# Wheeled home service robot with an arm

**Who needs it and why**
We place robots in care homes, build them ourselves and repair them on site. We need a wheeled robot that greets residents, talks with them, reads pictures and fetches small things.

**What it must do**
- Carry 0.5 kg. Grip things up to 90 mm across, standing or lying flat.
- Take a bottle from a 0.7 m high table, 150 mm beyond the robot's own front.
- Drive at 0.7 m/s and stop within 200 mm on the level.
- Climb 1:12 ramps, stand on them without power, and cross 10 mm door sills.
- Work two hours on a charge at 130 W average. Our chargers are 24 V.
- Carry its cameras at least 0.95 m above the floor.

**Limits**
- 620 mm wide, 800 mm long, 1,350 mm high.
- 60 kg; two people lift it into a van.
- 200 N downward on the body's top, on the surface that carries the arm, and on the low rear edge.
- Dry rooms, damp cloths, now and then a spilt cup.
- Emergency stop to ISO 13850.
- Batteries and wheel drives changed on site with hand tools.

**Must fit our stock equipment**
- Laser scanner, 102 x 105 x 152 mm.
- Touch monitor, 206 x 148 mm, VESA 75.
- Microphone clip with 5/8-27 thread, and a 6.35 mm plug.

**Volume and cost**
- 40 a year.
- At most €9,000 each in parts and labour; at most €3,000 of tooling for the whole product.

**Shop and suppliers**
We have machining, welding, 3D printing, sheet metal work, painting and electronics assembly. Suppliers offer castings, plastic and rubber mouldings, extrusions, gears, stampings and springs.

The designer's answer:

**What the brief asks of the machine**

At 60 kg a 1:12 ramp pulls back with 60 × 9.81 × 0.083 = 49 N. With about 12 N of rolling drag, each of two 200 mm wheels needs 3 N m. Two hours at 130 W take 260 Wh. Two people lift 294 N each. The arm holds 0.5 kg at full stretch. These cases, and 200 N of leaning, size the robot.

**1. Two driven wheels in front, two castors behind**

Three omni wheels would move sideways too, but they need a third drive and their small rollers meet every sill. Two plain wheels turn the robot on the spot. The heavy batteries stand behind the axle, and a small roller 176 mm ahead of it catches a forward tip. It hangs 21 mm above the floor, because a ramp's foot takes 176/12 = 15 mm.

**2. A drive that comes out through the side**

- A 24 V gearmotor gives 7 N m against the 3 needed. At 75 rpm it drives the robot at 0.79 m/s.
- Its spring-applied brake holds 8 N m a wheel, against 2.5 N m on the ramp.
- The wheel runs on its own shaft in two 6004 bearings. With half of 60 kg on one wheel, the outer bearing carries 294 × 33/18 = 540 N. A jaw coupling, rated 9 N m, keeps that load off the gearhead.
- Gearhead and bearing housing centre in one 32 mm bore of a milled bracket. With cover and wheel off, and the bolts and dowels out, the drive slides out through a gate in the skins.

**3. Lead batteries on a sliding tray**

Two 12 V 20 Ah blocks hold 480 Wh against 260. Lithium would save mass, but the 60 kg limit so far allows 12 kg of lead, and the cost aim favours it. The tray runs on two acetal runners and leaves through two rear doors after one plug and two thumb screws.

**4. Two uprights, not a mast**

The folded upper arm lies on the centreline between its waist and the monitor, just where a central mast would stand. Two folded channels at the sides leave that space free, carry both shelves at their edges and hide the leads.

- The arm shelf is 4.76 mm plate. With 200 N at its front edge, the section at the waist servo's opening sees 200 × 152/1,450 = 21 MPa, taken over the full width. Across, the 88 mm of plate ahead of the opening would see 100 × 197/332 = 59 MPa even without its skirt; 5052-H32 yields at 160. A post behind takes the uplift.
- The deck stands on six posts and two standoffs. With 200 N at its tail it sees about 19 MPa at the rear posts; midway along the seam, 100 mm of its width would see 100 × 200/378 = 53 MPa. 6061-T6 yields at 240.
- Each handle leg takes 147 N at 30 mm, about 96 of 205 MPa in the 7.9 mm stainless rod beside its M4 thread. The screw there is pulled with about 1,100 N.

**5. Five axes, because bottles stand and pens lie**

A four-axis arm without wrist roll can grip a standing bottle, but takes a pen from above only if it points at the robot. So the axes are waist, shoulder, elbow, wrist pitch and wrist roll. A lift column would reach lower, but the brief asks only for table height, and the shoulder stands 683 mm above the floor.

Links of 180 and 170 mm and a 120 mm hand reach 470 mm. The arm is estimated at 0.85 kg, with its middle 280 mm out.

| Axis | Needs, N m | Rated, N m |
|---|---|---|
| Shoulder | 2.3 load + 2.3 arm = 4.6 | 5.3, two servos |
| Elbow | 2.5 | 2.65 |
| Wrist pitch | 0.8 | 1.0 |
| Wrist roll, load 50 mm off its axis | 0.3 | 1.0 |
| Waist, on the ramp | 0.4 | 2.65 |

One large servo gives 2.65 N m, so the shoulder needs two, back to back. The ratings include the servos' steel gear trains. The waist's four-point bearing takes the 4.6 N m of overturning: across its 58 mm ball circle that is a pair of 80 N forces, little for a 5 kN bearing. The upper arm's cheeks are thinnest beside their windows: rails of 5 × 3.04 mm, 25 mm apart, see 4,600/25 = 184 N, or 12 MPa, even if one cheek carries everything.

**6. Fingers that stay parallel**

One small servo turns two meshing sectors. Each finger hangs on a 44 mm lever and an equal link, so the pads stay parallel up to 100 mm. At 1 N m each pad presses with at least 1,000/(2 × 44) = 11 N. Half a kilogram then needs a friction of 0.22, which rubber gives.

**7. A head that looks up at faces**

Two small servos pan the stereo camera ±90° and tilt it ±30°. The tilt axis is 1,080 mm up. A bearing in the neck carries the head, so the pan servo only turns it.

**8. Stopping without a fall, as far as possible**

- Scanner and six sonars slow the robot. Six switching strips, three at each end, cut the wheels by wired logic while the arm holds on.
- The emergency stop button cuts every drive. Spring-applied brakes with a hand release must then hold shoulder, elbow, wrist and gripper. The outer ones load elbow and shoulder, which have only 6% and 15% in hand and may need stronger servos. The arm also parks on a rest when idle, and loads travel with it drawn in.

**9. Leads that survive the joints**

Servo leads and the emergency stop's rise in the right upright; monitor, radio and camera leads in the left. Each joint that a lead crosses has a free loop. The shoulder's 6 mm lead has 230 mm, so that it bends gently.

**How it is made at 40 a year**

Moulded or thermoformed skins would look softer, but tools for a body this size would use up the €3,000. So the form comes from sheet, plate and bar.

- Skins, shelves and uprights: 5052-H32 sheet and plate, laser-cut and folded where needed, because it bends without cracking and welds well. Blanks need room for bends and flat flanges.
- Floor plate, decks, wheel covers and fingers: 6061-T6 plate, laser-cut, with threads and countersinks added where needed.
- Front ledge and rear bumper: S355 steel of 3.04 and 4 mm, folded at 6 mm inside radius.
- Posts and blocks: sawn bar, drilled in jigs or on the mill.
- Housings, hubs, shafts, pedestal and neck: turned, with each bearing seat and its shoulder in one chucking.
- Bought: gearmotors, servos, bearings, castors, batteries, converters, computer, sensors and fasteners.

**Order of assembly**

1. Runners, fans, castors, posts and rear bumper go onto the floor plate.
2. Each drive is built aside, slid in, dowelled and bolted from below.
3. The electronics carrier goes on its posts, then the battery pack slides in.
4. Front shell, ledge with scanner, doors with side panels, uprights, wheels and covers follow.
5. The rear deck slides in from behind.
6. Arm and monitor are built on their shelf, head, radio and emergency stop on theirs; then the shelves go in, and the top bar.
7. Keyboard and dock follow. The front deck closes the body; four screws free it for service.

**Check against the brief**

- Payload 0.5 kg: open until the arm is weighed with its brakes. Without them the torques suffice on estimated masses, the elbow's by only 6%, and the brakes may use that up. The roll servo's own bearing also carries hand and load, about 0.6 N m of bending: to be tested.
- Grip 90 mm, standing or flat: met, 100 mm and ±90° of roll.
- 150 mm beyond the front: met, about 190 mm at bottle height.
- 0.7 m/s: met, 0.79.
- Stop in 200 mm: not shown yet. 0.12 m by calculation (160 N on 60 kg) leaves 0.08 m, or 0.1 s at 0.79 m/s, for reaction; that time and the grip are to be tested.
- Ramp, driving and standing: met, 7 N m against 3 and 8 against 2.5; the tyres need a friction of only about 0.2.
- 10 mm sill: missed square on. A 50 mm castor needs 1.33 times its load to climb it. With 40% of 60 kg on the castors that is 314 N, against 300 N peak thrust. At a slant, one castor at a time, to be tested. The castors must grow to 75 mm: that takes 0.93 × 235 = 218 N, with grip to be tested, and room where floor plate, battery runners and bumper arms now stand, so that tray, electronics and deck may have to rise.
- Two hours, 24 V: met. At 5.4 A lead blocks give about three quarters of their rated 480 Wh, 360 against 260, and some 290 when aged to 80%; to be tested.
- Talking and reading pictures: loudspeakers, microphone socket and stereo camera are in place; the software is to be tested.
- Camera height: met, above 1.05 m at full downward tilt.
- Size: met, 556 wide over screw heads, 719 long, 1,202 high over the aerial.
- Mass: estimated 50 kg, though a sum over the parts comes nearer 57. That leaves 3 kg for brakes, larger castors and side strips; to be weighed with them, and if they take more, lithium must replace the lead. The lift by two people is to be tested, above all at the handles' M4 screws. The handles must also grow: 66 mm between their legs takes only three fingers.
- 200 N: met on deck and arm shelf, and by calculation on the rear bumper. In steel of 3.04 mm its worst corner would see about 320 MPa of 355, too little in hand; in its 4 mm it sees 320 × (3.04/4)² = 185 MPa, for a third more mass. The larger castors will shift the bumper's arms, so this sum must then be redone; to be tested.
- Damp cloths: met, as skins, decks and shelves are painted. Spills: a foam strip seals the deck seam; to be tested.
- Emergency stop: missed until the arm has its brakes, because a stretched arm sinks after a stop. The button latches and stands on a yellow disc on the head shelf, 1,013 mm above the floor; on the rear deck it would be at 427 mm, low for someone standing. The start button is white, so that only the stop is red; to be assessed, with the stop circuit, which must reach at least PL c.
- Service on site: met by layout; times to be tested.
- Stock equipment: met; the scanner stands on the front ledge, the monitor on the arm shelf, the microphone clip's 5/8-27 stud on the top bar, and the 6.35 mm socket is in the left panel.
- Cost: not shown. Parts and labour must be added up against €9,000, and jigs against €3,000, before release. Lead batteries, stock sections and skins without moulds serve it.

Weak spots that must go: after an emergency stop a stretched arm without brakes sinks, at an estimated 40 to 60°/s, and may drop its load. A low object that scanner and sonars miss is met at full speed, while the strips give only 9 mm; range sensors low on the front ledge must slow the robot in time, and their reach has to be worked out. The sides have no strips; they must get them too, and have (620 − 556)/2 = 32 mm each for it; whether such a strip stops the tail's swing in a turn within its 9 mm is to be tested.

Arm brakes, low sensors, side strips, larger castors and larger handles are not in the model that follows. The first three hold up its release for safety, the castors because the robot may stick at your door sills, and the handles because two people must lift it with whole hands.

design.py (build123d, millimetres) builds the pieces and their assembly, and ends with product, the parts list, where each made piece names the folder of its shop programs. Its other words: bodies: what moves as one, the first standing still; joins: how the copies of a body hold; joints: a tree, each at 0 in the pose drawn; stops: copies that meet at the end of a range; loops: pins that close a linkage; couples: gears, screws, belts and cables; rolls: how it runs on the floor; cables: drawn only; order: each copy with the way it comes from, and how far; show: about six seconds of the product at work; along: threaded on before the wire is fixed; yearly: how many are made in a year; spec: the ratings, loads, sizes and flows of such a product; drives: what moves each axis; tools: tool points with their payload. Part 1 of 6:

FILE: design.py
"""Wheeled home service robot: two-wheel base, two leaning uprights with shelves, a five-axis servo arm and a pan-tilt camera head.

x is forward, y is the robot's left, z is up; the origin lies on the floor under the middle of the drive axle.
"""

from collections import namedtuple
from functools import cache
from math import acos, asin, atan2, cos, degrees, dist, hypot, pi, radians, sin, tan

from build123d import *


# ------------------------------------------------------------------ stock and threads
SKIN, SHEET, HEAVY, PLATE, FLOOR_T = 1.9, 2.28, 3.04, 4.76, 6.35
RIGHT, LEFT = SIDES = (-1, 1)
PITCH = {2: 0.4, 2.5: 0.45, 3: 0.5, 4: 0.7, 5: 0.8, 6: 1, 8: 1.25}
CLEAR = {2: 2.4, 2.5: 2.9, 3: 3.4, 4: 4.5, 5: 5.5, 6: 6.6, 8: 9}
COUNTERBORE = {4: 8, 5: 9.5, 6: 11}
CLINCH_HOLE, CLINCH_BODY = {3: 4.2, 4: 5.4}, {3: (6.3, 1.5), 4: (7.9, 2)}  # self-clinching nuts
CAP_HEAD = {2: 3.8, 2.5: 4.5, 3: 5.5, 4: 7, 5: 8.5, 6: 10, 8: 13}  # ISO 4762
BUTTON_HEAD = {2.5: 4.7, 3: 5.7, 4: 7.6, 5: 9.5, 6: 10.5, 8: 14}  # ISO 7380
HEX_KEY = {2: 1.5, 2.5: 2, 3: 2.5, 4: 3, 5: 4, 6: 5, 8: 6}
SMALL_KEY = {2.5: 1.5, 3: 2, 4: 2.5, 5: 3, 6: 4, 8: 5}
SUNK_HEAD = 2.24  # ISO 10642, times the thread
LEAD_IN, FINE_LEAD_IN, BOND_GAP, SLIP_FIT, PRESS_FIT = 0.5, 0.3, 0.03, 0.03, 0.02  # retaining compound fills the bond gap
EDGE_BREAK = 0.3  # on the cut edges that a hand meets, before the coat

# ------------------------------------------------------------------ base
HALF = 212  # outside of the side panels
INSIDE = HALF - SKIN
FLOOR_Z, DECK_Z = 70, 390
FLOOR_TOP, DECK_TOP = FLOOR_Z + FLOOR_T, DECK_Z + PLATE
SEAM_X, SEAM_GAP = 14, 1
NOSE = (127, 70)  # where a front facet meets the front face
DOOR_KNEE_X, TAIL, TAIL_Z = -313, (-413, 70), 87  # the doors' lower edge rises to TAIL_Z
FLOOR_EDGE = [(102, 0), (102, 94), (11, INSIDE - 0.2), (-290, INSIDE - 0.2), (-311, 207), (-372, 121), (-372, 0)]
DECK_CENTRE, DECK_R, DECK_TAIL, DECK_KNEE_X, DECK_BLEND = -42, 221, (-436, 125), -295, 160
DECK_NOTCH = (-166, -41)
BAND_CENTRE, BAND_R, BAND_Z = -52, 222, 325.24
SONAR_ANGLES, SONAR_Z, SONAR_D, SONAR_HOLE, SONAR_RING = (-50, -30, -10, 10, 30, 50), 358, 32, 37, 42
SOFFIT_EDGE = [(SEAM_X + 1, 165), (92, 60)]  # its inner edge
DECK_STANDOFFS, STANDOFF_H = [(98, -82), (98, 82)], DECK_Z - BAND_Z - PLATE
SHELL_TAB, SHELL_TAB_W, SHELL_TAB_HOLES, SHELL_TAB_IN = (72, 150), 20, (86, 136), 14  # along the facet
SPEAKER_ALONG, SPEAKER_Z, SPEAKER_D, SPEAKER_H, SPEAKER_COLUMNS = 136, 161, 50, 16, (3, 13, 19)
VENT, VENT_D, VENT_PITCH, VENT_COLUMNS, VENT_ROWS = (-187, 148), 4, 6, (0, 6, 16, 22, 28, 34), 10
SKIRT_SCREW = (VENT[0], 89)
POST, MOUNT_X, POST_SPREAD = 19.05, -101, 35  # frame posts
POST_H = DECK_Z - FLOOR_TOP
POST_PIN, POST_PIN_L, POST_PIN_AT, POST_PIN_PLAY = 3, 10, (6.5, -6.5), 0.1  # keeps a post from turning on its screw
DECK_SEAM = MOUNT_X  # between the uprights
DECK_SEAL, DECK_GAP = (3, 2 * HALF - 1, 4.5), 2  # a foam strip, squeezed by a third, shuts the seam against spills
HINGE_X, HINGE_ZS, HINGE_L, HINGE_W, LEAF_T, KNUCKLE, HINGE_HOLE_X, HINGE_HOLE_Z = -287.5, (198, 316), 40, 30, 1.1, 4.4, 8.8, 13
HINGE_Y = INSIDE - LEAF_T + KNUCKLE / 2
DOOR_OPEN = 102
DOOR_GRIP, DOOR_GRIP_D = (30, 345), 25  # a finger hole near the catch
CATCH_L, CATCH_W, CATCH_H, CATCH_SCREWS, STRIKE = 58, 16, 13, 46, (18, 12, 1.2)
SWITCH_PLATE, SWITCH_PLATE_SIZE, SWITCH_WINDOW, SWITCH_SCREW_IN = (-218, 310), (84, 75), (66, 56), 4.5
ROCKER, ROCKER_CUT, START_BUTTON, CHARGE_SOCKET, LAMPS = (-238, 323), (19.2, 13), (-201, 323), (-216, 296), [(-217, 323), (-189, 323)]
START_D, SOCKET_D, LAMP_D, STOP_D = 12, 16, 5, 22  # panel threads and barrels
COAT_ROOM = 0.2  # the switch plate's cut-outs are so much wider before the coat
BONDING_SCREW = (-263, 382)
JACK, JACK_D, JACK_BODY, JACK_NECK, JACK_BORE = (-218, 340), 9.5, (16, 19, 25), 8, (6.45, 31)  # 6.35 mm microphone socket in the left panel
RELEASE, RELEASE_D, RELEASE_NECK, RELEASE_BODY, RELEASE_LEVER = (-218, 300), 12, 11, (34, 30, 22), (5, 14, 11)  # brake release in the left panel; lever: diameter, length, throw
STOP_BUTTON, STOP_HEAD, STOP_BRIM, STOP_RISE, STOP_TRAVEL = (-85, -145), 40, 23, 32, 4  # on the head shelf, in reach of someone standing
STOP_DISC = (22.3, 60, 1)  # its yellow background: bore, outside, thickness
GROMMET_HOLE, GROMMET_BORE, GROMMET_SQUEEZE = 25, 19, 0.3
DECK_GROMMETS = [(-120, -170), (-120, 170), (-140, -45)]
DECK_LEADS = {  # diameter and place of each lead in them
    "Right deck grommet": ((4, 5.5, 3), (6, 0, -5.5), (6, -5.5, 1), (4, 0, 6), (4, 6, -3)), "Left deck grommet": ((5, 5, -3), (3, 5, 4), (4, -1, -6), (5, -6, 0), (3, -1.5, 6)), "Dock grommet": ((5, 0, 0),)}

# ------------------------------------------------------------------ bumpers, scanner, castors
LEDGE_BAR, LEDGE_BAR_X, LEDGE_BAR_Y, LEDGE_BOLT_X = (25.4, 12.7), (20, 100), 60, (35, 85)
LEDGE_TOP = FLOOR_Z - LEDGE_BAR[1]
LEDGE_EDGE = [(219, 78), (133, 207), (50, 207), (50, 104), (20, 88)]  # cut back from the drives' bolts
LIP, LIP_HOLE, STRIP_T, STRIP_H, FRONT_STRIP, REAR_STRIP = 15, (8, -3), 12, 24, 154, 138
STEEL_BEND, BUMPER_T = 6, 4  # inside radius of the folds in ledge and rear bumper, and the bumper's thickness
STRIP_SCREWS, STRIP_RAIL = 100, 3
BUMPER_BEND_X, BUMPER_RISE, BUMPER_ARM = -362, 7, 72
BUMPER_EDGE, BUMPER_HOLLOW = [(-93, 69), (-9, 181), (0, 181)], [(0, 131), (-14, 131), (-71, 58)]  # from its bend
BUMPER_BOLTS, BUMPER_LEAD_HOLES = [(-330, 158), (-302, 168)], [(60, 0), (-250, 162)]
SCANNER_X, SCANNER_L, SCANNER_W, SCANNER_FOOT_T = 157, 105, 102, 7.94
SCANNER_PLUG_H, SCANNER_BODY_H, SCANNER_H, HOOD_X, HOOD_R, HOOD_NECK = 23, 106, 152, 8, 47, 34
SCANNER_HOLES = (72, 76)
SCANNER_SCREW, SCANNER_SCREW_D, HOOD_CAP, CASE_SEAM = (21, 86), 7, 11, 0.6
CASTOR, CASTOR_D, CASTOR_W, CASTOR_PLATE, CASTOR_HOLES, CASTOR_TRAIL, CASTOR_T = (-337, 98), 50, 20, 60, 48, 23, 2
ROLLER_X, ROLLER_D, ROLLER_W, ROLLER_H, ROLLER_HOLES = 176, 25, 16, 33, 44  # anti-tip roller, 21 above the floor to clear a 1:12 ramp and a 13 mm sill

# ------------------------------------------------------------------ drive, measured outward from the gearhead's face
WHEEL_D, TYRE_W, TYRE_EDGE, TRACK = 200, 44, 12, 480
AXLE_Z, GEAR_FACE_Y = WHEEL_D / 2, 155
GEAR_D, GEAR_L, MOTOR_D, MOTOR_L, BRAKE_L, ENCODER_L = 52, 58, 40, 72, 14, 9
MOTOR_TAIL = -GEAR_L - MOTOR_L
MOTOR_SOCKETS = {"motor": MOTOR_TAIL + 8, "brake": MOTOR_TAIL - BRAKE_L / 2, "encoder": MOTOR_TAIL - BRAKE_L - ENCODER_L / 2}
PILOT_D, PILOT_L, GEAR_PCD, GEAR_SHAFT, GEAR_SHAFT_L, GEAR_KEY = 32, 4, 44, 12, 20, 4  # face of a 52 mm planetary gearhead
ANGLE_LEG, ANGLE_WALL, BRACKET_W, BRACKET_SLOT, BRACKET_SLOT_R, MOTOR_SCREW_SINK = 63.5, 12.7, 86, 55, 3.5, 5.5
BRACKET_BASE = FLOOR_TOP - AXLE_Z
BRACKET_BOLT_X, BRACKET_BOLTS, BRACKET_DOWEL = 35, (-10, -40), -25
DOWEL_D, DOWEL_L, DOWEL_TAP = 6, 16, 6  # ISO 8735, pulled by its M4 thread
COUPLING_D, COUPLING_HUB, COUPLING_GAP, COUPLING_PLAY, COUPLING_SCREW, JAW_BORE, JAW_ANGLE = 25, 11, 12, 1, 6.5, 14, 50  # jaw coupling, size 12
SHAFT_START = GEAR_SHAFT_L + COUPLING_GAP
COLLAR_AT, COLLAR_T = SHAFT_START + COUPLING_HUB, 3
WHEEL_BEARING, BEARING_AT, SPACER_D, SPACER_L = (20, 42, 12, 27), COLLAR_AT + COLLAR_T, 26, 6  # 6004: bore, outside, width, inner ring
OUTER_BEARING_AT = BEARING_AT + WHEEL_BEARING[2] + SPACER_L
CLIP_AT, CLIP_GROOVE, CLIP_SLOT, CLIP_T = OUTER_BEARING_AT + WHEEL_BEARING[2], 44.5, 1.85, 1.75  # DIN 472 42
HUB_AT, HUB_WEB, HUB_D, HUB_W, HUB_DISH, HUB_HOLE, HUB_HOLE_PCD = CLIP_AT + SPACER_L, 20, 150, 40, 134, 25, 88
HOUSING_D, HOUSING_FLANGE, HOUSING_FLANGE_T, HOUSING_PCD, HOUSING_BOLT_ANGLE, HOUSING_END = 52, 76, 6, 64, 14, HUB_AT - 1
HOUSING_LIP, HOUSING_RELIEF = 28, 36
TYRE_AT = TRACK / 2 - GEAR_FACE_Y
SHAFT_END, SHAFT_PLAY = HUB_AT + HUB_WEB - 1, 0.01
KEY_W, KEY_L, KEY_SEAT, KEY_AT, HUB_KEYWAY = 6, 14, 3.5, HUB_AT + 9, 12.8  # DIN 6885 A 6 x 6 x 14
STUB_KEY_L, STUB_KEY_SEAT, STUB_SEAT_END, GEAR_KEYWAY = 8, 2.5, COLLAR_AT - 0.5, 7.8  # DIN 6885 B 4 x 4 x 8
END_WASHER_D, END_WASHER_T = 32, PLATE
GATE_HALF, GATE_TOP, GATE_ALONG = BRACKET_W / 2 + 3, FLOOR_TOP + ANGLE_LEG + 3, 56  # a whole drive slides out through this gate in the skins, behind its wheel

# ------------------------------------------------------------------ batteries and electronics
BATTERY, BATTERY_X, BATTERY_GAP = (181, 77, 167), -210, 0.4  # 12 V 20 Ah block
BATTERY_POLES, POLE_SINK, POLE, POLE_BOLT = [(-76, 24), (76, 24)], 14, (12, 4), (9, 5)  # the bolt with the lead's lug under its head
POLE_BOOT, BOOT_GRIP, BOOT_SLEEVE, BOOT_LEAD_Z, PACK_LEAD_D = (18, 13, 1.5), 0.4, (8, 20), 6, 4  # outside, height, wall; the sleeve's outside and reach
RUNNER_X, RUNNER_Y, RUNNER_H, RUNNER_LIP, RUNNER_SCREWS = (-155, 105), (90, 111, 120), 9, 6, (-88, 90)  # they carry the tray over the rear bumper, and their lips guide it
BAY_Z = FLOOR_TOP + RUNNER_H
BATTERY_Z = BAY_Z + SKIN
BAY_W, BAY_FRONT, BAY_REAR, BAY_PLAY, BAY_HANDLE, BAY_HAND_HOLE = 220, 60, 34, 2.5, 52, (100, 24)
BAY_PIN, BAY_LOCK, BAY_FORK, BAY_FORK_L, BAY_FORK_FLARE, BAY_NOSE = (60, 98), (-70, 98), 6.6, 18, 4, 84  # two forks slide under the pins' heads
BAY_PIN_SIZE = (6, 12, 5, 9.5, 10, 4.5)  # ISO 7379; shoulder, thread and head: diameter and length of each
STRAP_W, STRAP_INSIDE, STRAP_TOE, STRAP_BOLTS, PAD_T, PAD_SQUEEZE, STUD_L = 50, 77.5, 105, (13, 96), 6, 2, 10
THUMB_HEAD, THUMB_COLLAR, THUMB_L = (16, 3.5), (8, 6), 16  # DIN 464 M4
CARRIER_Z, CARRIER_POST_D, CARRIER_POSTS = 272, 12.7, [(-283, 130), (60, 100)]
CARRIER_TOP = CARRIER_Z + HEAVY
CARRIER_EDGE = [(72, 112), (40, 152), (-295, 152), (-335, 100)]
CARRIER_GROMMET = (14, 62)
ISOLATOR_AT, ISOLATOR, ISOLATOR_NOSE, ISOLATOR_HOLES, ISOLATOR_POLES = (-335, -72), (48, 35, 16), (15, 31, 12), (30, 19), 16  # 50 A two-pole battery connector
Module = namedtuple("Module", "at size ear holes sockets")  # place on the carrier, case, length over the ears, holes, sockets on top
COMPUTER = Module((-205, 35), (150, 180, 50), 204, [(x, y) for x in (-55, 55) for y in (-96, 96)], [(64, 17 * k - 76.5) for k in range(10)])
FUSE_BLOCK = Module((-235, -111), (80, 46, 30), 70, [(0, -29), (0, 29)], [(11 * k - 33, y) for y in (-11, 11) for k in range(7)])
LOAD_FUSES = Module((-308, 52), (46, 80, 30), 104, [(0, -46), (0, 46)], [(x, y) for x in (-11, 11) for y in (-27, -9, 9, 27)])  # behind the doors
CHARGE_DIODE = Module((-308, -27), (30, 24, 16), 48, [(0, -18), (0, 18)], [(-8, 0), (8, 0)])
CONTACTOR = Module((-170, -111), (40, 40, 50), 64, [(0, -26), (0, 26)], [(-10, -10), (10, -10), (-10, 10), (10, 10)])
RELAY = Module((22, -100), (30, 30, 34), 54, [(0, -21), (0, 21)], [(-7, -7), (7, -7), (-7, 7), (7, 7)])
CONVERTER = Module((-55, 106), (74, 58, 30), 82, [(0, -35), (0, 35)], [(-29, -21), (-29, 0)])
SERVO_CONVERTER = CONVERTER._replace(at=(-41, -106), sockets=[(x, y) for x in (-29, 29) for y in (-14, 14)])
LOGIC_CONVERTER = Module((28, 112), (32, 36, 18), 60, [(0, -24), (0, 24)], [(-8, 0), (8, 0)])
WHEEL_DRIVER = Module((38, -8), (56, 80, 22), 104, [(0, -46), (0, 46)], [(x, y) for x in (-20, 20) for y in (-24, 0, 24)])
MODULES, EAR_T, SOCKET = (COMPUTER, FUSE_BLOCK, LOAD_FUSES, CHARGE_DIODE, CONTACTOR, RELAY, CONVERTER, SERVO_CONVERTER, LOGIC_CONVERTER, WHEEL_DRIVER), 2, (10, 10, 5)
PACK_FUSE = Module((0, 128), (30, 44, 22), 70, [(0, -29), (0, 29)], [])  # on the strap's right leg
Board = namedtuple("Board", "at size holes plugs")  # place on the carrier, size, pitch of the screws, and x, y, series, pins and turn of each socket
BOARD_T, BOARD_STANDOFF, PLUG_PITCH = 1.6, 10, {"PH": 2, "XH": 2.5, "Micro-Fit": 3, "VH": 3.96, "XT60": 7.2}
CONTROLLER = Board((-52, 0), (90, 110), (80, 100), {  # 24 V on JST VH, 5 V on XH, plain contacts on PH; only the strips' plugs are alike
    "wheel driver": (38, -30, "XH", 7, 90), "sonars": (38, -10, "XH", 4, 90), "encoders": (38, 12, "XH", 8, 90), "5 V": (38, 33, "XH", 2, 90),
    "battery": (-37, -38, "VH", 2, 90), "contactor": (-37, -23, "VH", 4, 90), "stop button": (-37, -6, "VH", 3, 90), "panel": (-38, 13, "XH", 6, 90), "computer": (-38, 33, "XH", 5, 90),
    "charger": (-29, -49, "PH", 3, 0), "brakes": (-12, -47, "VH", 5, 0), "servo bus": (14, -48, "XH", 3, 0),
    **{f"{end} strip {k + 1}": (way * 19 + 9 * (k - 1), 48, "PH", 2, 0) for end, way in (("rear", -1), ("front", 1)) for k in range(3)}})
SERVO_HUB = Board((-114, -108), (64, 88), (54, 72), {
    "arm rail": (24, -10, "XT60", 2, 90), "bus": (-4, 39, "XH", 3, 0),
    "waist": (-15, -30, "Micro-Fit", 4, 90), "shoulders": (-15, -13, "Micro-Fit", 6, 90), "head": (-15, 4, "Micro-Fit", 4, 90), "forearm": (-15, 23, "Micro-Fit", 8, 90)})
BOARDS = (CONTROLLER, SERVO_HUB)
FAN, FAN_T, FAN_HOLES, FAN_BORE, FAN_BRACKET_W, FAN_FOOT, FAN_FOOT_HOLES, GUARD_T = 60, 15, 50, 57, 70, 42, (22, 33), 2.5

# ------------------------------------------------------------------ uprights and shelves
LEAN, UPRIGHT_W, UPRIGHT_KNEE, FLANGE_END_Y = 4.5, 118, (-99, 342), HALF + 2
MOUNT_BLOCK, MOUNT_BLOCK_Z, MOUNT_BOLT_Z = (95.25, 28.575, 68), 380, 355
WEB_Y = HALF + MOUNT_BLOCK[1] + SHEET  # outside of the web
FOOT_Y, FOOT_KNEE_Z, FOOT_KNEE_X, FOOT_CENTRE, FOOT_R, COVER_T = 275, 277, (-144, -28), (6, AXLE_Z), 67, PLATE  # wheel cover
TONGUE_Z = WHEEL_D + 6  # an upright ends behind its cover and above the wheel, which comes off under it
FLANGE_START, UPRIGHT_TOP = 15, [(-1, 819), (0.15, 825), (1, 790)]  # share of the half width, length from the knee
WEB_SCREWS = [(-24, 392), (-8, 403), (8, 403), (24, 392)]
HANDLE_Z, HANDLE_SPAN, HANDLE_D, HANDLE_OUT, HANDLE_BEND, HANDLE_TAP = 372, 74, 7.938, 30, 12, 9
HANDLE_GRIP, FOOT_GRIP = 20, 28  # metal of the blocks under the screw heads
FOOT_BLOCK, FOOT_BLOCK_Z, FOOT_BOLT_ZS = (31.75, FOOT_Y - COVER_T - SHEET - HALF, 50.8), 243, (241, 258)  # a finger's room of 25 over the tyre
FOOT_X, FOOT_SCREW_Z, FOOT_SCREW_SPREAD, FOOT_SCREW_HOLE = MOUNT_X + POST_SPREAD, 225, 8, 5.1  # close holes: the screws take a knock in shear
SHELF_BLOCK, SHELF_BLOCK_Y, SHELF_BLOCK_TAPS, SHELF_SCREWS, SHELF_CABLE_WAY = (50.8, 19.05), 211.5, (219.5, 230), (40, 197), (20, 224)
FOLD_PLAY = 0.3  # a side, for the scatter of two bends and the coat
SHELF_BLOCK_L = UPRIGHT_W - 2 * SHEET - 2 * FOLD_PLAY
ARM_SHELF_Z, HEAD_SHELF_Z, SKIRT_H, SKIRT_IN = 622, 980, 25, 5
ARM_SHELF_REAR, ARM_SHELF_FRONT, ARM_SHELF_ROUND = [(-184, HALF), (-316, 165)], [(-55, HALF), (78, 84)], (60, 9)
HEAD_SHELF_REAR, HEAD_SHELF_FRONT, HEAD_SHELF_ROUND = [(-212, HALF), (-302, 150)], [(-83, HALF), (-24, 130)], (55, 35)
SHELF_POST, SHELF_POST_D = (-221, 0), 11.112
TOP_BAR_AT, TOP_BAR, TOP_BAR_SCREWS = (-161, 1113), (25.4, 12.7), 8
STUD_D, STUD_H, STUD_PITCH, STUD_THREAD_L = 15.875, 72, 25.4 / 27, 10  # 5/8-27 UNS male, for the microphone's clip
ARM_GROMMET, MONITOR_GROMMET, HEAD_GROMMET = (-163, 0), (-197, 0), (-165, 0)
LEAD_D, TRUNK_D = 4, 6  # servo leads with one fused pair or two
ARM_LEADS, MONITOR_LEADS = ((TRUNK_D, 0, 4.5), (TRUNK_D, 0, -4.5)), ((5, 3, 0), (3, -3.5, 0))  # diameter and place of each lead in them
HEAD_LEADS = ((LEAD_D, 1, -5.5), (4, 4, 4), (5, -3.5, 4), (3, -5, -3))
MONITOR_AT, MONITOR_LEAN, MONITOR, BEZEL_T, VESA = (-264, 734), 8.5, (206, 148, 37), 9, 75
SCREEN, SCREEN_GAP, MONITOR_PLUGS = (165, 124), 1.2, ((-70, 16), (-50, 10))  # USB and 12 V: place and width
STAND_X, STAND_H, STAND_POST, STAND_TOES, STAND_HOLES = -244, 91, (32, 30), (-66, 72), [(-6, -22), (-6, 22)]
KEYBOARD_AT, KEYBOARD_TURN, KEYBOARD, KEY_PITCH, TAPE = (-289, -6), -4, (120, 285, 11), 19, (40, 50, 3)
DOCK_AT, DOCK, DONGLE, DONGLE_X, DONGLE_TURN, DOCK_PLUG = (-205, -115), (48, 90, 20), (54, 22, 11), -14, -50, (26, 32, 14)
RADIO_X, RADIO, RADIO_HOLES, AERIAL_X, AERIAL_H, AERIAL_D = -261, (80, 150, 56), 110, -252, 166, 9
RADIO_SCREW, RADIO_SCREW_D, RADIO_LID, AERIAL_CAP = (-6, 23), 8, 5, 20

# ------------------------------------------------------------------ servos
Servo = namedtuple("Servo", "width length depth nose horn pcd screw pilot pin face_x face_y side_x side_z")  # pin: diameter and height
LARGE = Servo(34, 58, 44, 14, 26, 22, 2.5, 10, (3, 5.5), (-22, -39), 13, (-6, -30), (-12, -32))
SMALL = Servo(28, 46, 34, 11, 20, 16, 2, 8, (2, 2.2), (-16, -31), 10.5, (), ())
HORN_H, HORN_GAP, HORN_PILOT, CASE_SCREW, CASE_TAP = 5, 0.5, 2, 2.5, 6
SERVO_SOCKET, SOCKET_Y, SOCKET_IN = (7.5, 10), 6, 8  # Micro-Fit 3.0, four pins of 8.5 A
IDLER, IDLER_FLANGE, SHORT_SPACER = (3, 10, 4, 5.2), (11.5, 1), 2  # F623
IDLER_SEAT = IDLER[1] + BOND_GAP
LOOP_AT, LOOP_W, LOOP_T = 8, 7, 1  # P-clips: the lead's distance from the screw, band
BUFFER, BUFFER_PLATE, BUFFER_STUD = (15, 15, 12.6), (13, 1.5), 13  # rubber buffer: foot, height, tip

# ------------------------------------------------------------------ arm
WAIST_X, PEDESTAL_D, PEDESTAL_H = -27, 130, 40.5
PEDESTAL_HOLLOW, PEDESTAL_WALL_Z, PEDESTAL_RIM, PEDESTAL_LIP, PEDESTAL_BOLTS = 100, (19, 32), 118, 62, 80
WAIST_BEARING, CLAMP_PCD, CLAMP_RING, CLAMP_DISC = (50, 66, 8, 55.6), 80, (61, 92), 55
WAIST_BEARING_Z, BEARING_NIP = PEDESTAL_WALL_Z[1] - WAIST_BEARING[2], 0.2  # both rings stand proud of their seats, so that the clamps press
TURNTABLE_D, TURNTABLE_Z, TURNTABLE_WELL, TURNTABLE_PCD = 116, (36, 41), (36, 29), 107
SHOULDER_PLATE_D, TURNTABLE_ANGLES = 128, (0, 60, 180, 300)  # the screws stand clear of the servos, and the plate fits one way only
SHOULDER_Z = TURNTABLE_Z[1] + HEAVY + LARGE.width / 2
UPPER_ARM, FOREARM = 180, 170
SHOULDER_POSE, ELBOW_POSE, WRIST_POSE = -54, 164, -1  # from upright, and from straight
CHEEK_H, CHEEK_JOGGLE, CHEEK_WINDOW = 30, (118, 153), (22, 72)
SHOULDER_Y, ELBOW_Y = LARGE.depth + HORN_H, LARGE.depth / 2 + HORN_H
ARM_WEB_X, ARM_WEB_SCREWS, ARM_WEB_LEG = (80, 116), (88, 108), -8  # the leads pass between it and the turntable
ARM_WEB_CLIP, FOREARM_CLIPS = (88, -30), ((34, 0), (96, 0))
ARM_WEB_BUFFERS = (105, 23)  # the folded forearm lies on them
REST_X, REST_W, REST_TAB, REST_FOOT, REST_SCREWS = 98, 24, (88, 122), 40, (18, 31)  # the parked upper arm lies on it
FOREARM_START, FOREARM_WEB_END, FOREARM_H, FOREARM_WEB_Z = 16, 108, 34, 21.6  # the web ends 62 from the wrist's axis, and the leads on the cradle swing at 54
FOREARM_TRUSS, FOREARM_WINDOW, FOREARM_WINDOW_W = (52, 103), (52, 86), 26
FOREARM_Y = LARGE.depth / 2
SHIM_T, SHIM_X = 0.61, (17, 44)  # the channel is so much wider than the elbow servo, and the shim is picked to suit
CRADLE_Y = FOREARM_Y + SHEET - HORN_H  # its outside
CRADLE_FRONT, CRADLE_H, CRADLE_Z, CRADLE_RETURN, CRADLE_ACCESS = 19, 24, (-15, 37), 8, 4.2
CRADLE_TAB_X, CRADLE_TAB_W, CRADLE_TAB_Z, CRADLE_CLIP_X = 3, 20, 45, 9  # folded back over the roll servo's tail, it holds both its leads
PALM_X = CRADLE_FRONT + HORN_H
PALM_Y, PALM_END, PALM_H, PALM_CLIP = 14, 66, 24, (43, -28)
GEAR_MODULE, GEAR_TEETH, GEAR_BACKLASH, SECTOR_TEETH, SECTOR_HUB = 2, 19, 0.3, 6, 10.5  # the idle pivot lies beyond the servo's tail
SECTOR_PIVOT, LINK_PIVOT, LINK_L, LINK_END, LINK_WAIST = (50, GEAR_MODULE * GEAR_TEETH / 2), (37, 37), 44, 4.5, 6
PIVOT, PIVOT_BORE = (4, 5, 3, 5, 7, 3), 4.03  # shoulder, thread and head: diameter and length of each
GRIP_GAP, GRIP_MAX, PAD_IN, FINGER_T, FINGER_TIP, FINGER_PAD = 26, 100, 9, 12.7, 55, (46, 30, 3)  # the tips pass the middle of the widest jar
JAW_SCREWS = 24
LINK_Y, FINGER_Y = 7.2, 7.16
GRIP_SHUT, GRIP_POSE, GRIP_OPEN = (degrees(asin((gap / 2 + PAD_IN - SECTOR_PIVOT[1]) / LINK_L)) for gap in (0, GRIP_GAP, GRIP_MAX))
GRIP_CENTRE = 120

# ------------------------------------------------------------------ head
PAN_X, TILT_Z, TILT_POSE = -82, 100, 21
DOME, DOME_HOLLOW, DOME_PCD = [(46, 8), (42, 40), (34, 58), (25, 68)], [(38.5, 37), (19, 58)], 84
DOME_SCREW_HOLE, DOME_WASHER = 4, (3.2, 7, 0.5)  # the dome floats 0.5 on its screws until the pan horn's pilot has centred it
DOME_GATE, DOME_GATE_R, DOME_GATE_X = (30, 18), 4, -34  # open below, so that the dome goes over the pan servo's plugs
NECK_BEARING, NECK_COLLAR, NECK_BORE, NECK_FLOOR, NECK_SCREWS = (30, 42, 7, 33.6), 33, 21, 3, 13.5
NECK_Z = SMALL.depth + HORN_H
YOKE_Z, YOKE_X, YOKE_CHEEK = TILT_Z - SMALL.width / 2 - 3.5 - HEAVY, (-36, 18), -11.5
FORK_W, FORK_Y, FORK_SCREWS, FORK_CLIP = 24, SMALL.depth / 2 + HORN_H, 11, (0, 28)
FORK_IDLER_Y = FORK_Y + IDLER[2] - IDLER_FLANGE[1]  # outside of the cheek that the idler's flange lies on
BOX_X, BOX_Z, BOX_HALF, BOX_BULGE, BOX_SCREWS = (-22, 63), (-24, 44), 50, 5, [(55, 32), (55, -10)]  # its rear corners swing clear of the top bar
FACE_X, FACE_TAB, CAMERA, CAMERA_Z, LENS_SPREAD, LENS_D, CAMERA_SCREWS = 62, 14, (24, 84, 28), 10, 30, 16, 12


# ================================================================== places
def on_x(points, x, way=1):
    return [Location(Plane((x, y, z), x_dir=(0, 1, 0), z_dir=(way, 0, 0))) for y, z in points]


def on_y(points, y, way=1):
    return [Location(Plane((x, y, z), x_dir=(1, 0, 0), z_dir=(0, way, 0))) for x, z in points]


def on_z(points, z, way=1):
    return [Location(Plane((x, y, z), x_dir=(1, 0, 0), z_dir=(0, 0, way))) for x, y in points]


def on_sides(points, y, way=1):
    """The same places on the right and on the left, facing out."""
    return [place for side in SIDES for place in on_y(points, side * y, side * way)]


def within(frames, places):
    return [frame * place for frame in (frames if isinstance(frames, list) else [frames]) for place in places]


def grid(xs, ys):
    return [(x, y) for x in xs for y in ys]


def pair(size, middle=0):
    return (middle - size / 2, middle + size / 2)


def both(points):
    return [(x, side * y) for side in SIDES for x, y in points]


def mirrored(half):
    """An outline or a line from its left half."""
    return [(x, y) for x, y in half if y] + [(x, -y) for x, y in half[::-1] if y]


def polar(r, angle, centre=(0, 0)):
    return (centre[0] + r * cos(radians(angle)), centre[1] + r * sin(radians(angle)))


def bolt_circle(pcd, count=4, start=45, centre=(0, 0)):
    return [polar(pcd / 2, start + 360 * k / count, centre) for k in range(count)]


def shifted(points, by):
    return [(x + by[0], y + by[1]) for x, y in points]


def beside(points, gap):
    """The line that runs gap to the left of this one."""
    points = [Vector(p) for p in points]
    lefts = [Vector(0, 0, 1).cross(b - a).normalized() for a, b in zip(points, points[1:])]
    moved = [p + (m + n) * gap / (1 + m.dot(n)) for p, m, n in zip(points, lefts[:1] + lefts, lefts + lefts[-1:])]
    return [(p.X, p.Y) for p in moved]


def tangent(point, centre, r, way):
    """Where a line from point touches a circle, on one side or the other."""
    return polar(r, degrees(atan2(point[1] - centre[1], point[0] - centre[0]) + way * acos(r / dist(point, centre))), centre)


def leaning(across, along):
    """A point of an upright, from the middle of its knee."""
    return polar(along, 90 + LEAN, polar(across, LEAN, UPRIGHT_KNEE))


def upright_x(z):
    return UPRIGHT_KNEE[0] - (z - UPRIGHT_KNEE[1]) * tan(radians(LEAN))


def face_holes(servo):
    return grid(servo.face_x, pair(2 * servo.face_y))


def servo_frame(point, axis, nose):
    return Location(Plane(point, x_dir=nose, z_dir=axis))


def facet(side):
    """The outside of a front facet: x along it from the seam, z out of it."""
    run = Vector(NOSE[0] - SEAM_X, side * (NOSE[1] - HALF)).normalized()
    return Location(Plane((SEAM_X, side * HALF, 0), x_dir=run, z_dir=(-side * run.Y, side * run.X, 0)))


def on_facets(along, z, out=0):
    return [facet(side) * Pos(along, -side * z, out) for side in SIDES]


def lips(edge):
    """The three edges of a bumper plate that are folded down, with the metal on their left."""
    corners = [edge[1], edge[0], *[(x, -y) for x, y in edge[:2]]]
    corners = corners[::-1] if edge[0][0] > 0 else corners
    return list(zip(corners, corners[1:]))


def on_lips(edge, t=HEAVY):
    places = []
    for a, b in lips(edge):
        run = (Vector(b) - Vector(a)).normalized()
        out = run.cross(Vector(0, 0, 1))
        places.append(Location(Plane((Vector(a) + Vector(b)) / 2 + out * (STEEL_BEND + t) + Vector(0, 0, t - STRIP_H / 2), x_dir=run, z_dir=out)))
    return places


DRIVES = [Location(Plane((0, side * GEAR_FACE_Y, AXLE_Z), x_dir=(-side, 0, 0), z_dir=(0, side, 0))) for side in SIDES]
GEAR_HOLES = bolt_circle(GEAR_PCD)
HOUSING_HOLES = [polar(HOUSING_PCD / 2, turn + side * HOUSING_BOLT_ANGLE) for turn in (0, 180) for side in SIDES]
BRACKET_HOLES = grid(pair(2 * BRACKET_BOLT_X), BRACKET_BOLTS)
BRACKET_DOWELS = grid(pair(2 * BRACKET_BOLT_X), [BRACKET_DOWEL])
COUPLING_HUBS = within(DRIVES, [Pos(0, 0, GEAR_SHAFT_L - COUPLING_HUB), Pos(0, 0, COLLAR_AT) * Rot(180, 0, 0)])
FRAME_POSTS = both(grid(pair(2 * POST_SPREAD, MOUNT_X), [INSIDE - POST / 2]))
HINGE_POSTS = both([(HINGE_X + HINGE_HOLE_X, INSIDE - LEAF_T - POST / 2)])
SIDE_TURNS = [Rot(0, 0, 90 - 90 * side) for side in SIDES]
POSTS = [Pos(x, y, FLOOR_TOP) * SIDE_TURNS[y > 0] for x, y in FRAME_POSTS + HINGE_POSTS]
POST_PINS = within(POSTS, on_z([POST_PIN_AT], 0))
HINGE_HOLE_ZS = [z for middle in HINGE_ZS for z in pair(2 * HINGE_HOLE_Z, middle)]
HINGES = [place for side in SIDES for place in on_y(grid([HINGE_X], HINGE_ZS), side * (INSIDE - LEAF_T), side)]
MOUNT_BOLTS = grid(pair(2 * POST_SPREAD, MOUNT_X), [MOUNT_BOLT_Z])
FOOT_BOLTS = grid([FOOT_X], FOOT_BOLT_ZS)
FOOT_SCREWS = grid(pair(2 * FOOT_SCREW_SPREAD, FOOT_X), [FOOT_SCREW_Z])
HANDLE_SCREWS = grid(pair(HANDLE_SPAN, MOUNT_X), [HANDLE_Z])
TOP_BAR_HOLES = grid(pair(2 * TOP_BAR_SCREWS, TOP_BAR_AT[0]), [TOP_BAR_AT[1]])
SWITCH_SCREWS = grid([SWITCH_PLATE[0]], pair(SWITCH_PLATE_SIZE[1] - 2 * SWITCH_SCREW_IN, SWITCH_PLATE[1]))
CASTORS = [Pos(x, y, FLOOR_Z) for x, y in both([CASTOR])]
CASTOR_BOLTS = both(shifted(grid(pair(CASTOR_HOLES), pair(CASTOR_HOLES)), CASTOR))
LEDGE = Pos(0, 0, LEDGE_TOP - HEAVY)
LEDGE_BOLTS = both(grid(LEDGE_BOLT_X, [LEDGE_BAR_Y]))
SCANNER = Pos(SCANNER_X, 0, LEDGE_TOP + SCANNER_FOOT_T)
SCANNER_BOLTS = grid(pair(SCANNER_HOLES[0]), pair(SCANNER_HOLES[1]))
ROLLER_BOLTS = grid(pair(ROLLER_HOLES, ROLLER_X), [0])
BUMPER = Pos(BUMPER_BEND_X, 0, FLOOR_Z - BUMPER_T) * Pos(0, 0, STEEL_BEND + BUMPER_T) * Rot(0, BUMPER_RISE, 0) * Pos(0, 0, -STEEL_BEND - BUMPER_T)
FRONT_STRIPS, REAR_STRIPS = within(LEDGE, on_lips(LEDGE_EDGE)), within(BUMPER, on_lips(BUMPER_EDGE, BUMPER_T))
STRIP_HOLES = grid(pair(STRIP_SCREWS), [LIP_HOLE[1]])
SHELL_SCREWS = [(p.position.X, p.position.Y) for along in SHELL_TAB_HOLES for p in on_facets(along, 0, -SHELL_TAB_IN)]
SONARS = [Pos(BAND_CENTRE, 0, SONAR_Z) * Rot(0, 0, angle) * on_x([(0, 0)], BAND_R)[0] for angle in SONAR_ANGLES]
FANS = [Pos(VENT[0], side * INSIDE, FLOOR_TOP) * Rot(0, 0, 90 - 90 * side) for side in SIDES]
FAN_Z = VENT[1] - FLOOR_TOP
FAN_SCREWS = grid(pair(FAN_HOLES), pair(FAN_HOLES, FAN_Z))
FAN_FOOT_SCREWS = grid(pair(2 * FAN_FOOT_HOLES[0]), [-FAN_FOOT_HOLES[1]])
BATTERIES = [Pos(BATTERY_X, side * (BATTERY[1] + BATTERY_GAP) / 2, BATTERY_Z) * Rot(0, 0, 90 - 90 * side) for side in SIDES]
POLES = within(BATTERIES, on_z(BATTERY_POLES, BATTERY[2] - POLE_SINK))  # minus, plus; right, then left
BOOTS = [pole * Rot(0, 0, turn) for pole, turn in zip(POLES, (180, 90, 180, 0))]  # the sleeve is on x
BAY = Pos(BATTERY_X, 0, BAY_Z)
RUNNERS = Pos(BATTERY_X, 0, FLOOR_TOP)
RUNNER_HOLES = grid(RUNNER_SCREWS, [BAY_PIN[1]])
STRAP = BAY * Pos(0, 0, SKIN)
STRAP_HOLES = grid(pair(2 * STRAP_BOLTS[0]), pair(2 * STRAP_BOLTS[1]))
PACK_FUSE_FRAME = on_y([PACK_FUSE.at], -STRAP_INSIDE - SKIN, -1)[0]
PACK_STUDS = within(BAY, on_z(STRAP_HOLES, 0)) + within(STRAP * PACK_FUSE_FRAME, on_z(PACK_FUSE.holes, -SKIN))
ISOLATOR_FRAME = Pos(*ISOLATOR_AT, CARRIER_TOP)
ISOLATOR_SCREWS = grid([ISOLATOR_HOLES[0]], pair(ISOLATOR_HOLES[1]))
MODULE_SCREWS = [hole for module in MODULES for hole in shifted(module.holes, module.at)]
board_holes = lambda board: grid(*map(pair, board.holes))
BOARD_SCREWS = [hole for board in BOARDS for hole in shifted(board_holes(board), board.at)]
BOARD_Z = CARRIER_TOP + BOARD_STANDOFF
CATCH_X = TAIL[0] + SKIN + STRIKE[2]
CATCH_HOLES = grid([CATCH_X + CATCH_W / 2], pair(CATCH_SCREWS))
SHELF_ZS = (ARM_SHELF_Z, HEAD_SHELF_Z)
SHELF_BLOCK_ZS = [z - PLATE - SHELF_BLOCK[1] / 2 for z in SHELF_ZS]
BLOCK_END_HOLES = [place for way in SIDES for place in on_x(grid(SHELF_BLOCK_TAPS, [0]), way * UPRIGHT_W / 2, way)]
MONITOR_FRAME = Pos(MONITOR_AT[0], 0, MONITOR_AT[1]) * Rot(0, MONITOR_LEAN, 0) * on_x([(0, 0)], 0, -1)[0]
VESA_HOLES = grid(pair(VESA), pair(VESA))
STAND = Pos(STAND_X, 0, ARM_SHELF_Z)
KEYBOARD_FRAME = Pos(*KEYBOARD_AT, DECK_TOP + TAPE[2]) * Rot(0, 0, KEYBOARD_TURN)
DOCK_FRAME = Pos(*DOCK_AT, DECK_TOP + TAPE[2])


def block_middle(z):
    """Where a shelf block's middle lies between an upright's flanges, square to them."""
    return Pos(upright_x(z), 0, z) * Rot(0, -LEAN, 0)


def deck_screws(way):
    return [(x, y) for x, y in FRAME_POSTS + HINGE_POSTS + DECK_STANDOFFS if way * (x - DECK_SEAM) > 0]


def shelf_screws(z):
    return grid(pair(2 * SHELF_SCREWS[0], upright_x(z - PLATE - SHELF_BLOCK[1] / 2)), pair(2 * SHELF_SCREWS[1]))


WAIST = Pos(WAIST_X, 0, ARM_SHELF_Z)
SHOULDER = WAIST * Pos(0, 0, SHOULDER_Z)
UPPER = SHOULDER * Rot(0, SHOULDER_POSE - 90, 0)
ELBOW = UPPER * Pos(UPPER_ARM, 0, 0)
FORE = ELBOW * Rot(0, ELBOW_POSE, 0)
WRIST = FORE * Pos(FOREARM, 0, 0)
HAND = WRIST * Rot(0, WRIST_POSE, 0)
PAN = Pos(PAN_X, 0, HEAD_SHELF_Z)
NECK = PAN * Pos(0, 0, TILT_Z)
TILT = NECK * Rot(0, -TILT_POSE, 0)

WAIST_SERVO = WAIST * Pos(0, 0, PEDESTAL_WALL_Z[0] - HEAVY)
SHOULDER_SERVOS = within(SHOULDER, on_sides([(0, 0)], LARGE.depth))
ELBOW_SERVO = FORE * servo_frame((0, FOREARM_Y, 0), (0, 1, 0), (-1, 0, 0))
WRIST_SERVO = WRIST * on_y([(0, 0)], FOREARM_Y + SHEET, -1)[0]
ROLL_SERVO = HAND * servo_frame((CRADLE_FRONT, 0, 0), (1, 0, 0), (0, 0, -1))
GRIP_SERVO = HAND * servo_frame((SECTOR_PIVOT[0], PALM_Y + HEAVY, SECTOR_PIVOT[1]), (0, -1, 0), (0, 0, 1))
PAN_SERVO = PAN * Pos(0, 0, SMALL.depth)
TILT_SERVO = NECK * on_y([(0, 0)], SMALL.depth / 2)[0]
TURNTABLE_HOLES = [polar(TURNTABLE_PCD / 2, angle) for angle in TURNTABLE_ANGLES]
SHOULDER_PLATE_HOLES = grid(LARGE.side_x, [side * (LARGE.depth + z) for side in SIDES for z in LARGE.side_z])


def finger_plane(point, side, y, thickness, turn=0):
    """A flat piece of the upper (1) or lower (-1) finger, between y and y + thickness."""
    return HAND * on_y([(point[0], side * point[1])], y + thickness * (side > 0), -side)[0] * Rot(0, 0, turn)


FINGER_PIVOT = polar(LINK_L, GRIP_POSE, SECTOR_PIVOT)
FINGER_LINK = (LINK_PIVOT[0] - SECTOR_PIVOT[0], LINK_PIVOT[1] - SECTOR_PIVOT[1])  # from the finger's first pivot to its second
SECTORS = [finger_plane(SECTOR_PIVOT, 1, PALM_Y + HEAVY - HORN_H - PLATE, PLATE, GRIP_POSE), finger_plane(SECTOR_PIVOT, -1, LINK_Y, PLATE, GRIP_POSE)]
LINKS = [finger_plane(LINK_PIVOT, side, LINK_Y, PLATE, GRIP_POSE) for side in (1, -1)]
FINGERS = [finger_plane(FINGER_PIVOT, side, FINGER_Y - FINGER_T, FINGER_T) for side in (1, -1)]
PALM_PIVOTS = [(SECTOR_PIVOT[0], -SECTOR_PIVOT[1]), LINK_PIVOT, (LINK_PIVOT[0], -LINK_PIVOT[1])]
FINGER_PIVOTS = [(x, side * z) for side in (1, -1) for x, z in (FINGER_PIVOT, *shifted([FINGER_LINK], FINGER_PIVOT))]
JAWS = within(FINGERS, on_y([(FINGER_TIP - FINGER_PAD[0] / 2, FINGER_T / 2)], FINGER_PAD[2] + SKIN - PAD_IN, -1))
JAW_HOLES = grid(pair(JAW_SCREWS), [0])
HALF_TURN = Rot(0, 0, 180)
LARGE_HORNS = [WAIST_SERVO, *within(UPPER, on_sides([(0, 0)], LARGE.depth)), ELBOW * on_y([(0, 0)], FOREARM_Y)[0] * HALF_TURN]
SMALL_HORNS = [HAND * on_y([(0, 0)], FOREARM_Y + SHEET, -1)[0], ROLL_SERVO, GRIP_SERVO * Rot(0, 0, GRIP_POSE - 90), PAN_SERVO, TILT * on_y([(0, 0)], SMALL.depth / 2)[0]]
IDLERS = [ELBOW * on_y([(0, 0)], -ELBOW_Y, -1)[0], HAND * on_y([(0, 0)], -CRADLE_Y - SHIM_T - SHORT_SPACER, -1)[0], TILT * on_y([(0, 0)], -FORK_Y, -1)[0]]
TURRET_CLIPS = [SHOULDER * Pos(LARGE.side_x[1], side * (LARGE.depth + LARGE.side_z[0]), LARGE.width / 2) * turn for side, turn in zip(SIDES, SIDE_TURNS)]
LINK_CLIPS = [UPPER * on_z([ARM_WEB_CLIP], CHEEK_H / 2 - SHEET, -1)[0], FORE * Pos(*FOREARM_CLIPS[0], FOREARM_WEB_Z) * HALF_TURN,
              FORE * Pos(*FOREARM_CLIPS[1], FOREARM_WEB_Z), TILT * on_y([FORK_CLIP], FORK_Y + SHEET)[0]]  # two for the trunk, two for single leads
CRADLE_CLIPS = [HAND * Pos(CRADLE_CLIP_X, 0, CRADLE_TAB_Z + 2 * LOOP_T * k) * Rot(0, 0, 180 * k) for k in range(2)]  # on one screw: the feed on the left, the gripper's lead on the right
HAND_CLIP = HAND * on_y([PALM_CLIP], PALM_Y + HEAVY)[0]
REST_TOP = WAIST.inverse() * UPPER * on_z([(0, 0)], CHEEK_H / 2 + BUFFER[1], -1)[0]  # the rest's tab, from the waist
REST_ENDS = [(p.X, p.Z) for p in ((REST_TOP * Pos(x, 0, 0)).position for x in REST_TAB)]
REST_HOLES = [(REST_ENDS[1][0] + x, 0) for x in REST_SCREWS]
BUFFERS = [*within(UPPER, on_z(both([ARM_WEB_BUFFERS]), CHEEK_H / 2 - SHEET, -1)), WAIST * REST_TOP * Pos(REST_X, 0, 0)]


# ================================================================== features
def outline(points, radius=0, plane=Plane.XY):
    """A polygon; radius rounds all corners, or those that a {corner: radius} names."""
    with BuildSketch(plane) as sketch:
        Polygon(*points, align=None)
        for corner, r in (radius if isinstance(radius, dict) else dict.fromkeys(points, radius)).items():
            if r:
                fillet(sketch.vertices().sort_by_distance(Vector(corner))[0], r)
    return sketch.sketch


def folded(points, t, plane=Plane.XY, radius=None):
    """The section of a folded sheet: points run along one face, and the metal lies to their left."""
    radius, other, rounds = radius or t, beside(points, t), {}
    for k in range(1, len(points) - 1):
        left_turn = (Vector(points[k]) - Vector(points[k - 1])).cross(Vector(points[k + 1]) - Vector(points[k])).Z > 0
        rounds[points[k]], rounds[other[k]] = (radius + t, radius) if left_turn else (radius, radius + t)
    return outline([*points, *other[::-1]], rounds, plane)

def flange(a, b, up, t, angle, length, radius=None):
    """Folds a flange onto the edge from a to b of a sheet's underside. The metal lies left of the edge; a positive angle folds toward up."""
    a, run, radius = Vector(a), Vector(b) - Vector(a), radius or t
    out = run.cross(Vector(up)).normalized()
    middle, start = ((0, radius + t), -90) if angle > 0 else ((0, -radius), 90)
    inner, outer = ([polar(r, start + angle * share, middle) for share in (0, 0.5, 1)] for r in (radius, radius + t))
    with BuildSketch(Plane(a, x_dir=out, z_dir=out.cross(Vector(up)))) as section:
        with BuildLine():
            ThreePointArc(*inner)
            Polyline(inner[2], polar(length, angle, inner[2]), polar(length, angle, outer[2]), outer[2])
            ThreePointArc(*outer)
            Line(outer[0], inner[0])
        make_face()
    extrude(section.sketch, amount=run.length, dir=run.normalized())


def half_section(points):
    """The section of a round piece about z, from (radius, z) points."""
    return outline(points, plane=Plane.XZ)


def ring_section(bore, outside, z0, z1, edge=0):
    r, R = bore / 2, outside / 2
    if not edge:
        return half_section([(r, z0), (R, z0), (R, z1), (r, z1)])
    return half_section([(r + edge, z0), (R - edge, z0), (R, z0 + edge), (R, z1 - edge), (R - edge, z1), (r + edge, z1), (r, z1 - edge), (r, z0 + edge)])


@cache
def hole_shape(*points):
    with BuildPart() as shape:
        revolve(half_section([(0, 0), *points]), Axis.Z)
    return shape.part


def hole(places, *points):
    shape = hole_shape(*points)
    with Locations(*places):
        add(shape, mode=Mode.SUBTRACT)


def drilled(places, d, depth):
    """A plain hole; a thread that goes right through is drawn so, at its major diameter."""
    hole(places, (d / 2, 0), (d / 2, -depth), (0, -depth))


def countersunk(places, m, depth):
    rim, r = SUNK_HEAD * m / 2, CLEAR[m] / 2
    hole(places, (rim, 0), (r, r - rim), (r, -depth), (0, -depth))


def counterbored(places, m, depth, sink):
    hole(places, (COUNTERBORE[m] / 2, 0), (COUNTERBORE[m] / 2, -sink), (CLEAR[m] / 2, -sink), (CLEAR[m] / 2, -depth), (0, -depth))


def tap_drill(m):
    return round(m - PITCH[m] + 0.001, 2 if m < 3 else 1)


def tapped(places, m, depth):
    """A blind thread, drilled three pitches deeper."""
    core, floor = tap_drill(m) / 2, depth + 3 * PITCH[m]
    hole(places, (m / 2, 0), (m / 2, -depth), (core, -depth), (core, -floor), (0, -floor - core * tan(radians(31))))


def chamfered(places, d, depth, edge=FINE_LEAD_IN):
    hole(places, (d / 2 + edge, 0), (d / 2, -edge), (d / 2, -depth), (0, -depth))


def horn_fits(servo):
    return (servo.pilot + SLIP_FIT, servo.pin[0] + SLIP_FIT)


def horn_seat(place, servo, depth, pilot=True):
    """Reamed for a horn's pilot and drive pin, and drilled for its four screws."""
    if pilot:
        drilled([place], horn_fits(servo)[0], depth)
    drilled([place * Pos(servo.pcd / 2, 0, 0)], horn_fits(servo)[1], depth)
    drilled(within(place, on_z(bolt_circle(servo.pcd), 0)), CLEAR[servo.screw], depth)


def block(xs, ys, zs, mode=Mode.ADD):
    with Locations((sum(xs) / 2, sum(ys) / 2, sum(zs) / 2)):
        Box(abs(xs[1] - xs[0]), abs(ys[1] - ys[0]), abs(zs[1] - zs[0]), mode=mode)


def rod(d, z0, z1, at=(0, 0), mode=Mode.ADD):
    with Locations((*at, (z0 + z1) / 2)):
        Cylinder(d / 2, abs(z1 - z0), mode=mode)


def truss(x0, x1, half, bays, bar=4, radius=2):
    """The triangular windows of a truss between x0 and x1."""
    step, windows = (x1 - x0 + bar) / bays, []
    for k in range(bays):
        a, b, way = x0 + k * step, x0 + (k + 1) * step - bar, (-1) ** k
        slant = bar * hypot(b - a, 2 * half) / (4 * half)
        drop = slant * 2 * half / (b - a)
        windows += [[(a, way * (half - drop)), (a, -way * half), (b - slant, -way * half)], [(a + slant, way * half), (b, way * half), (b, -way * (half - drop))]]
    return [outline(window, radius) for window in windows]


def cut_out(sketches, plane, depth):
    for sketch in sketches:
        extrude(plane * sketch, amount=depth, both=True, mode=Mode.SUBTRACT)
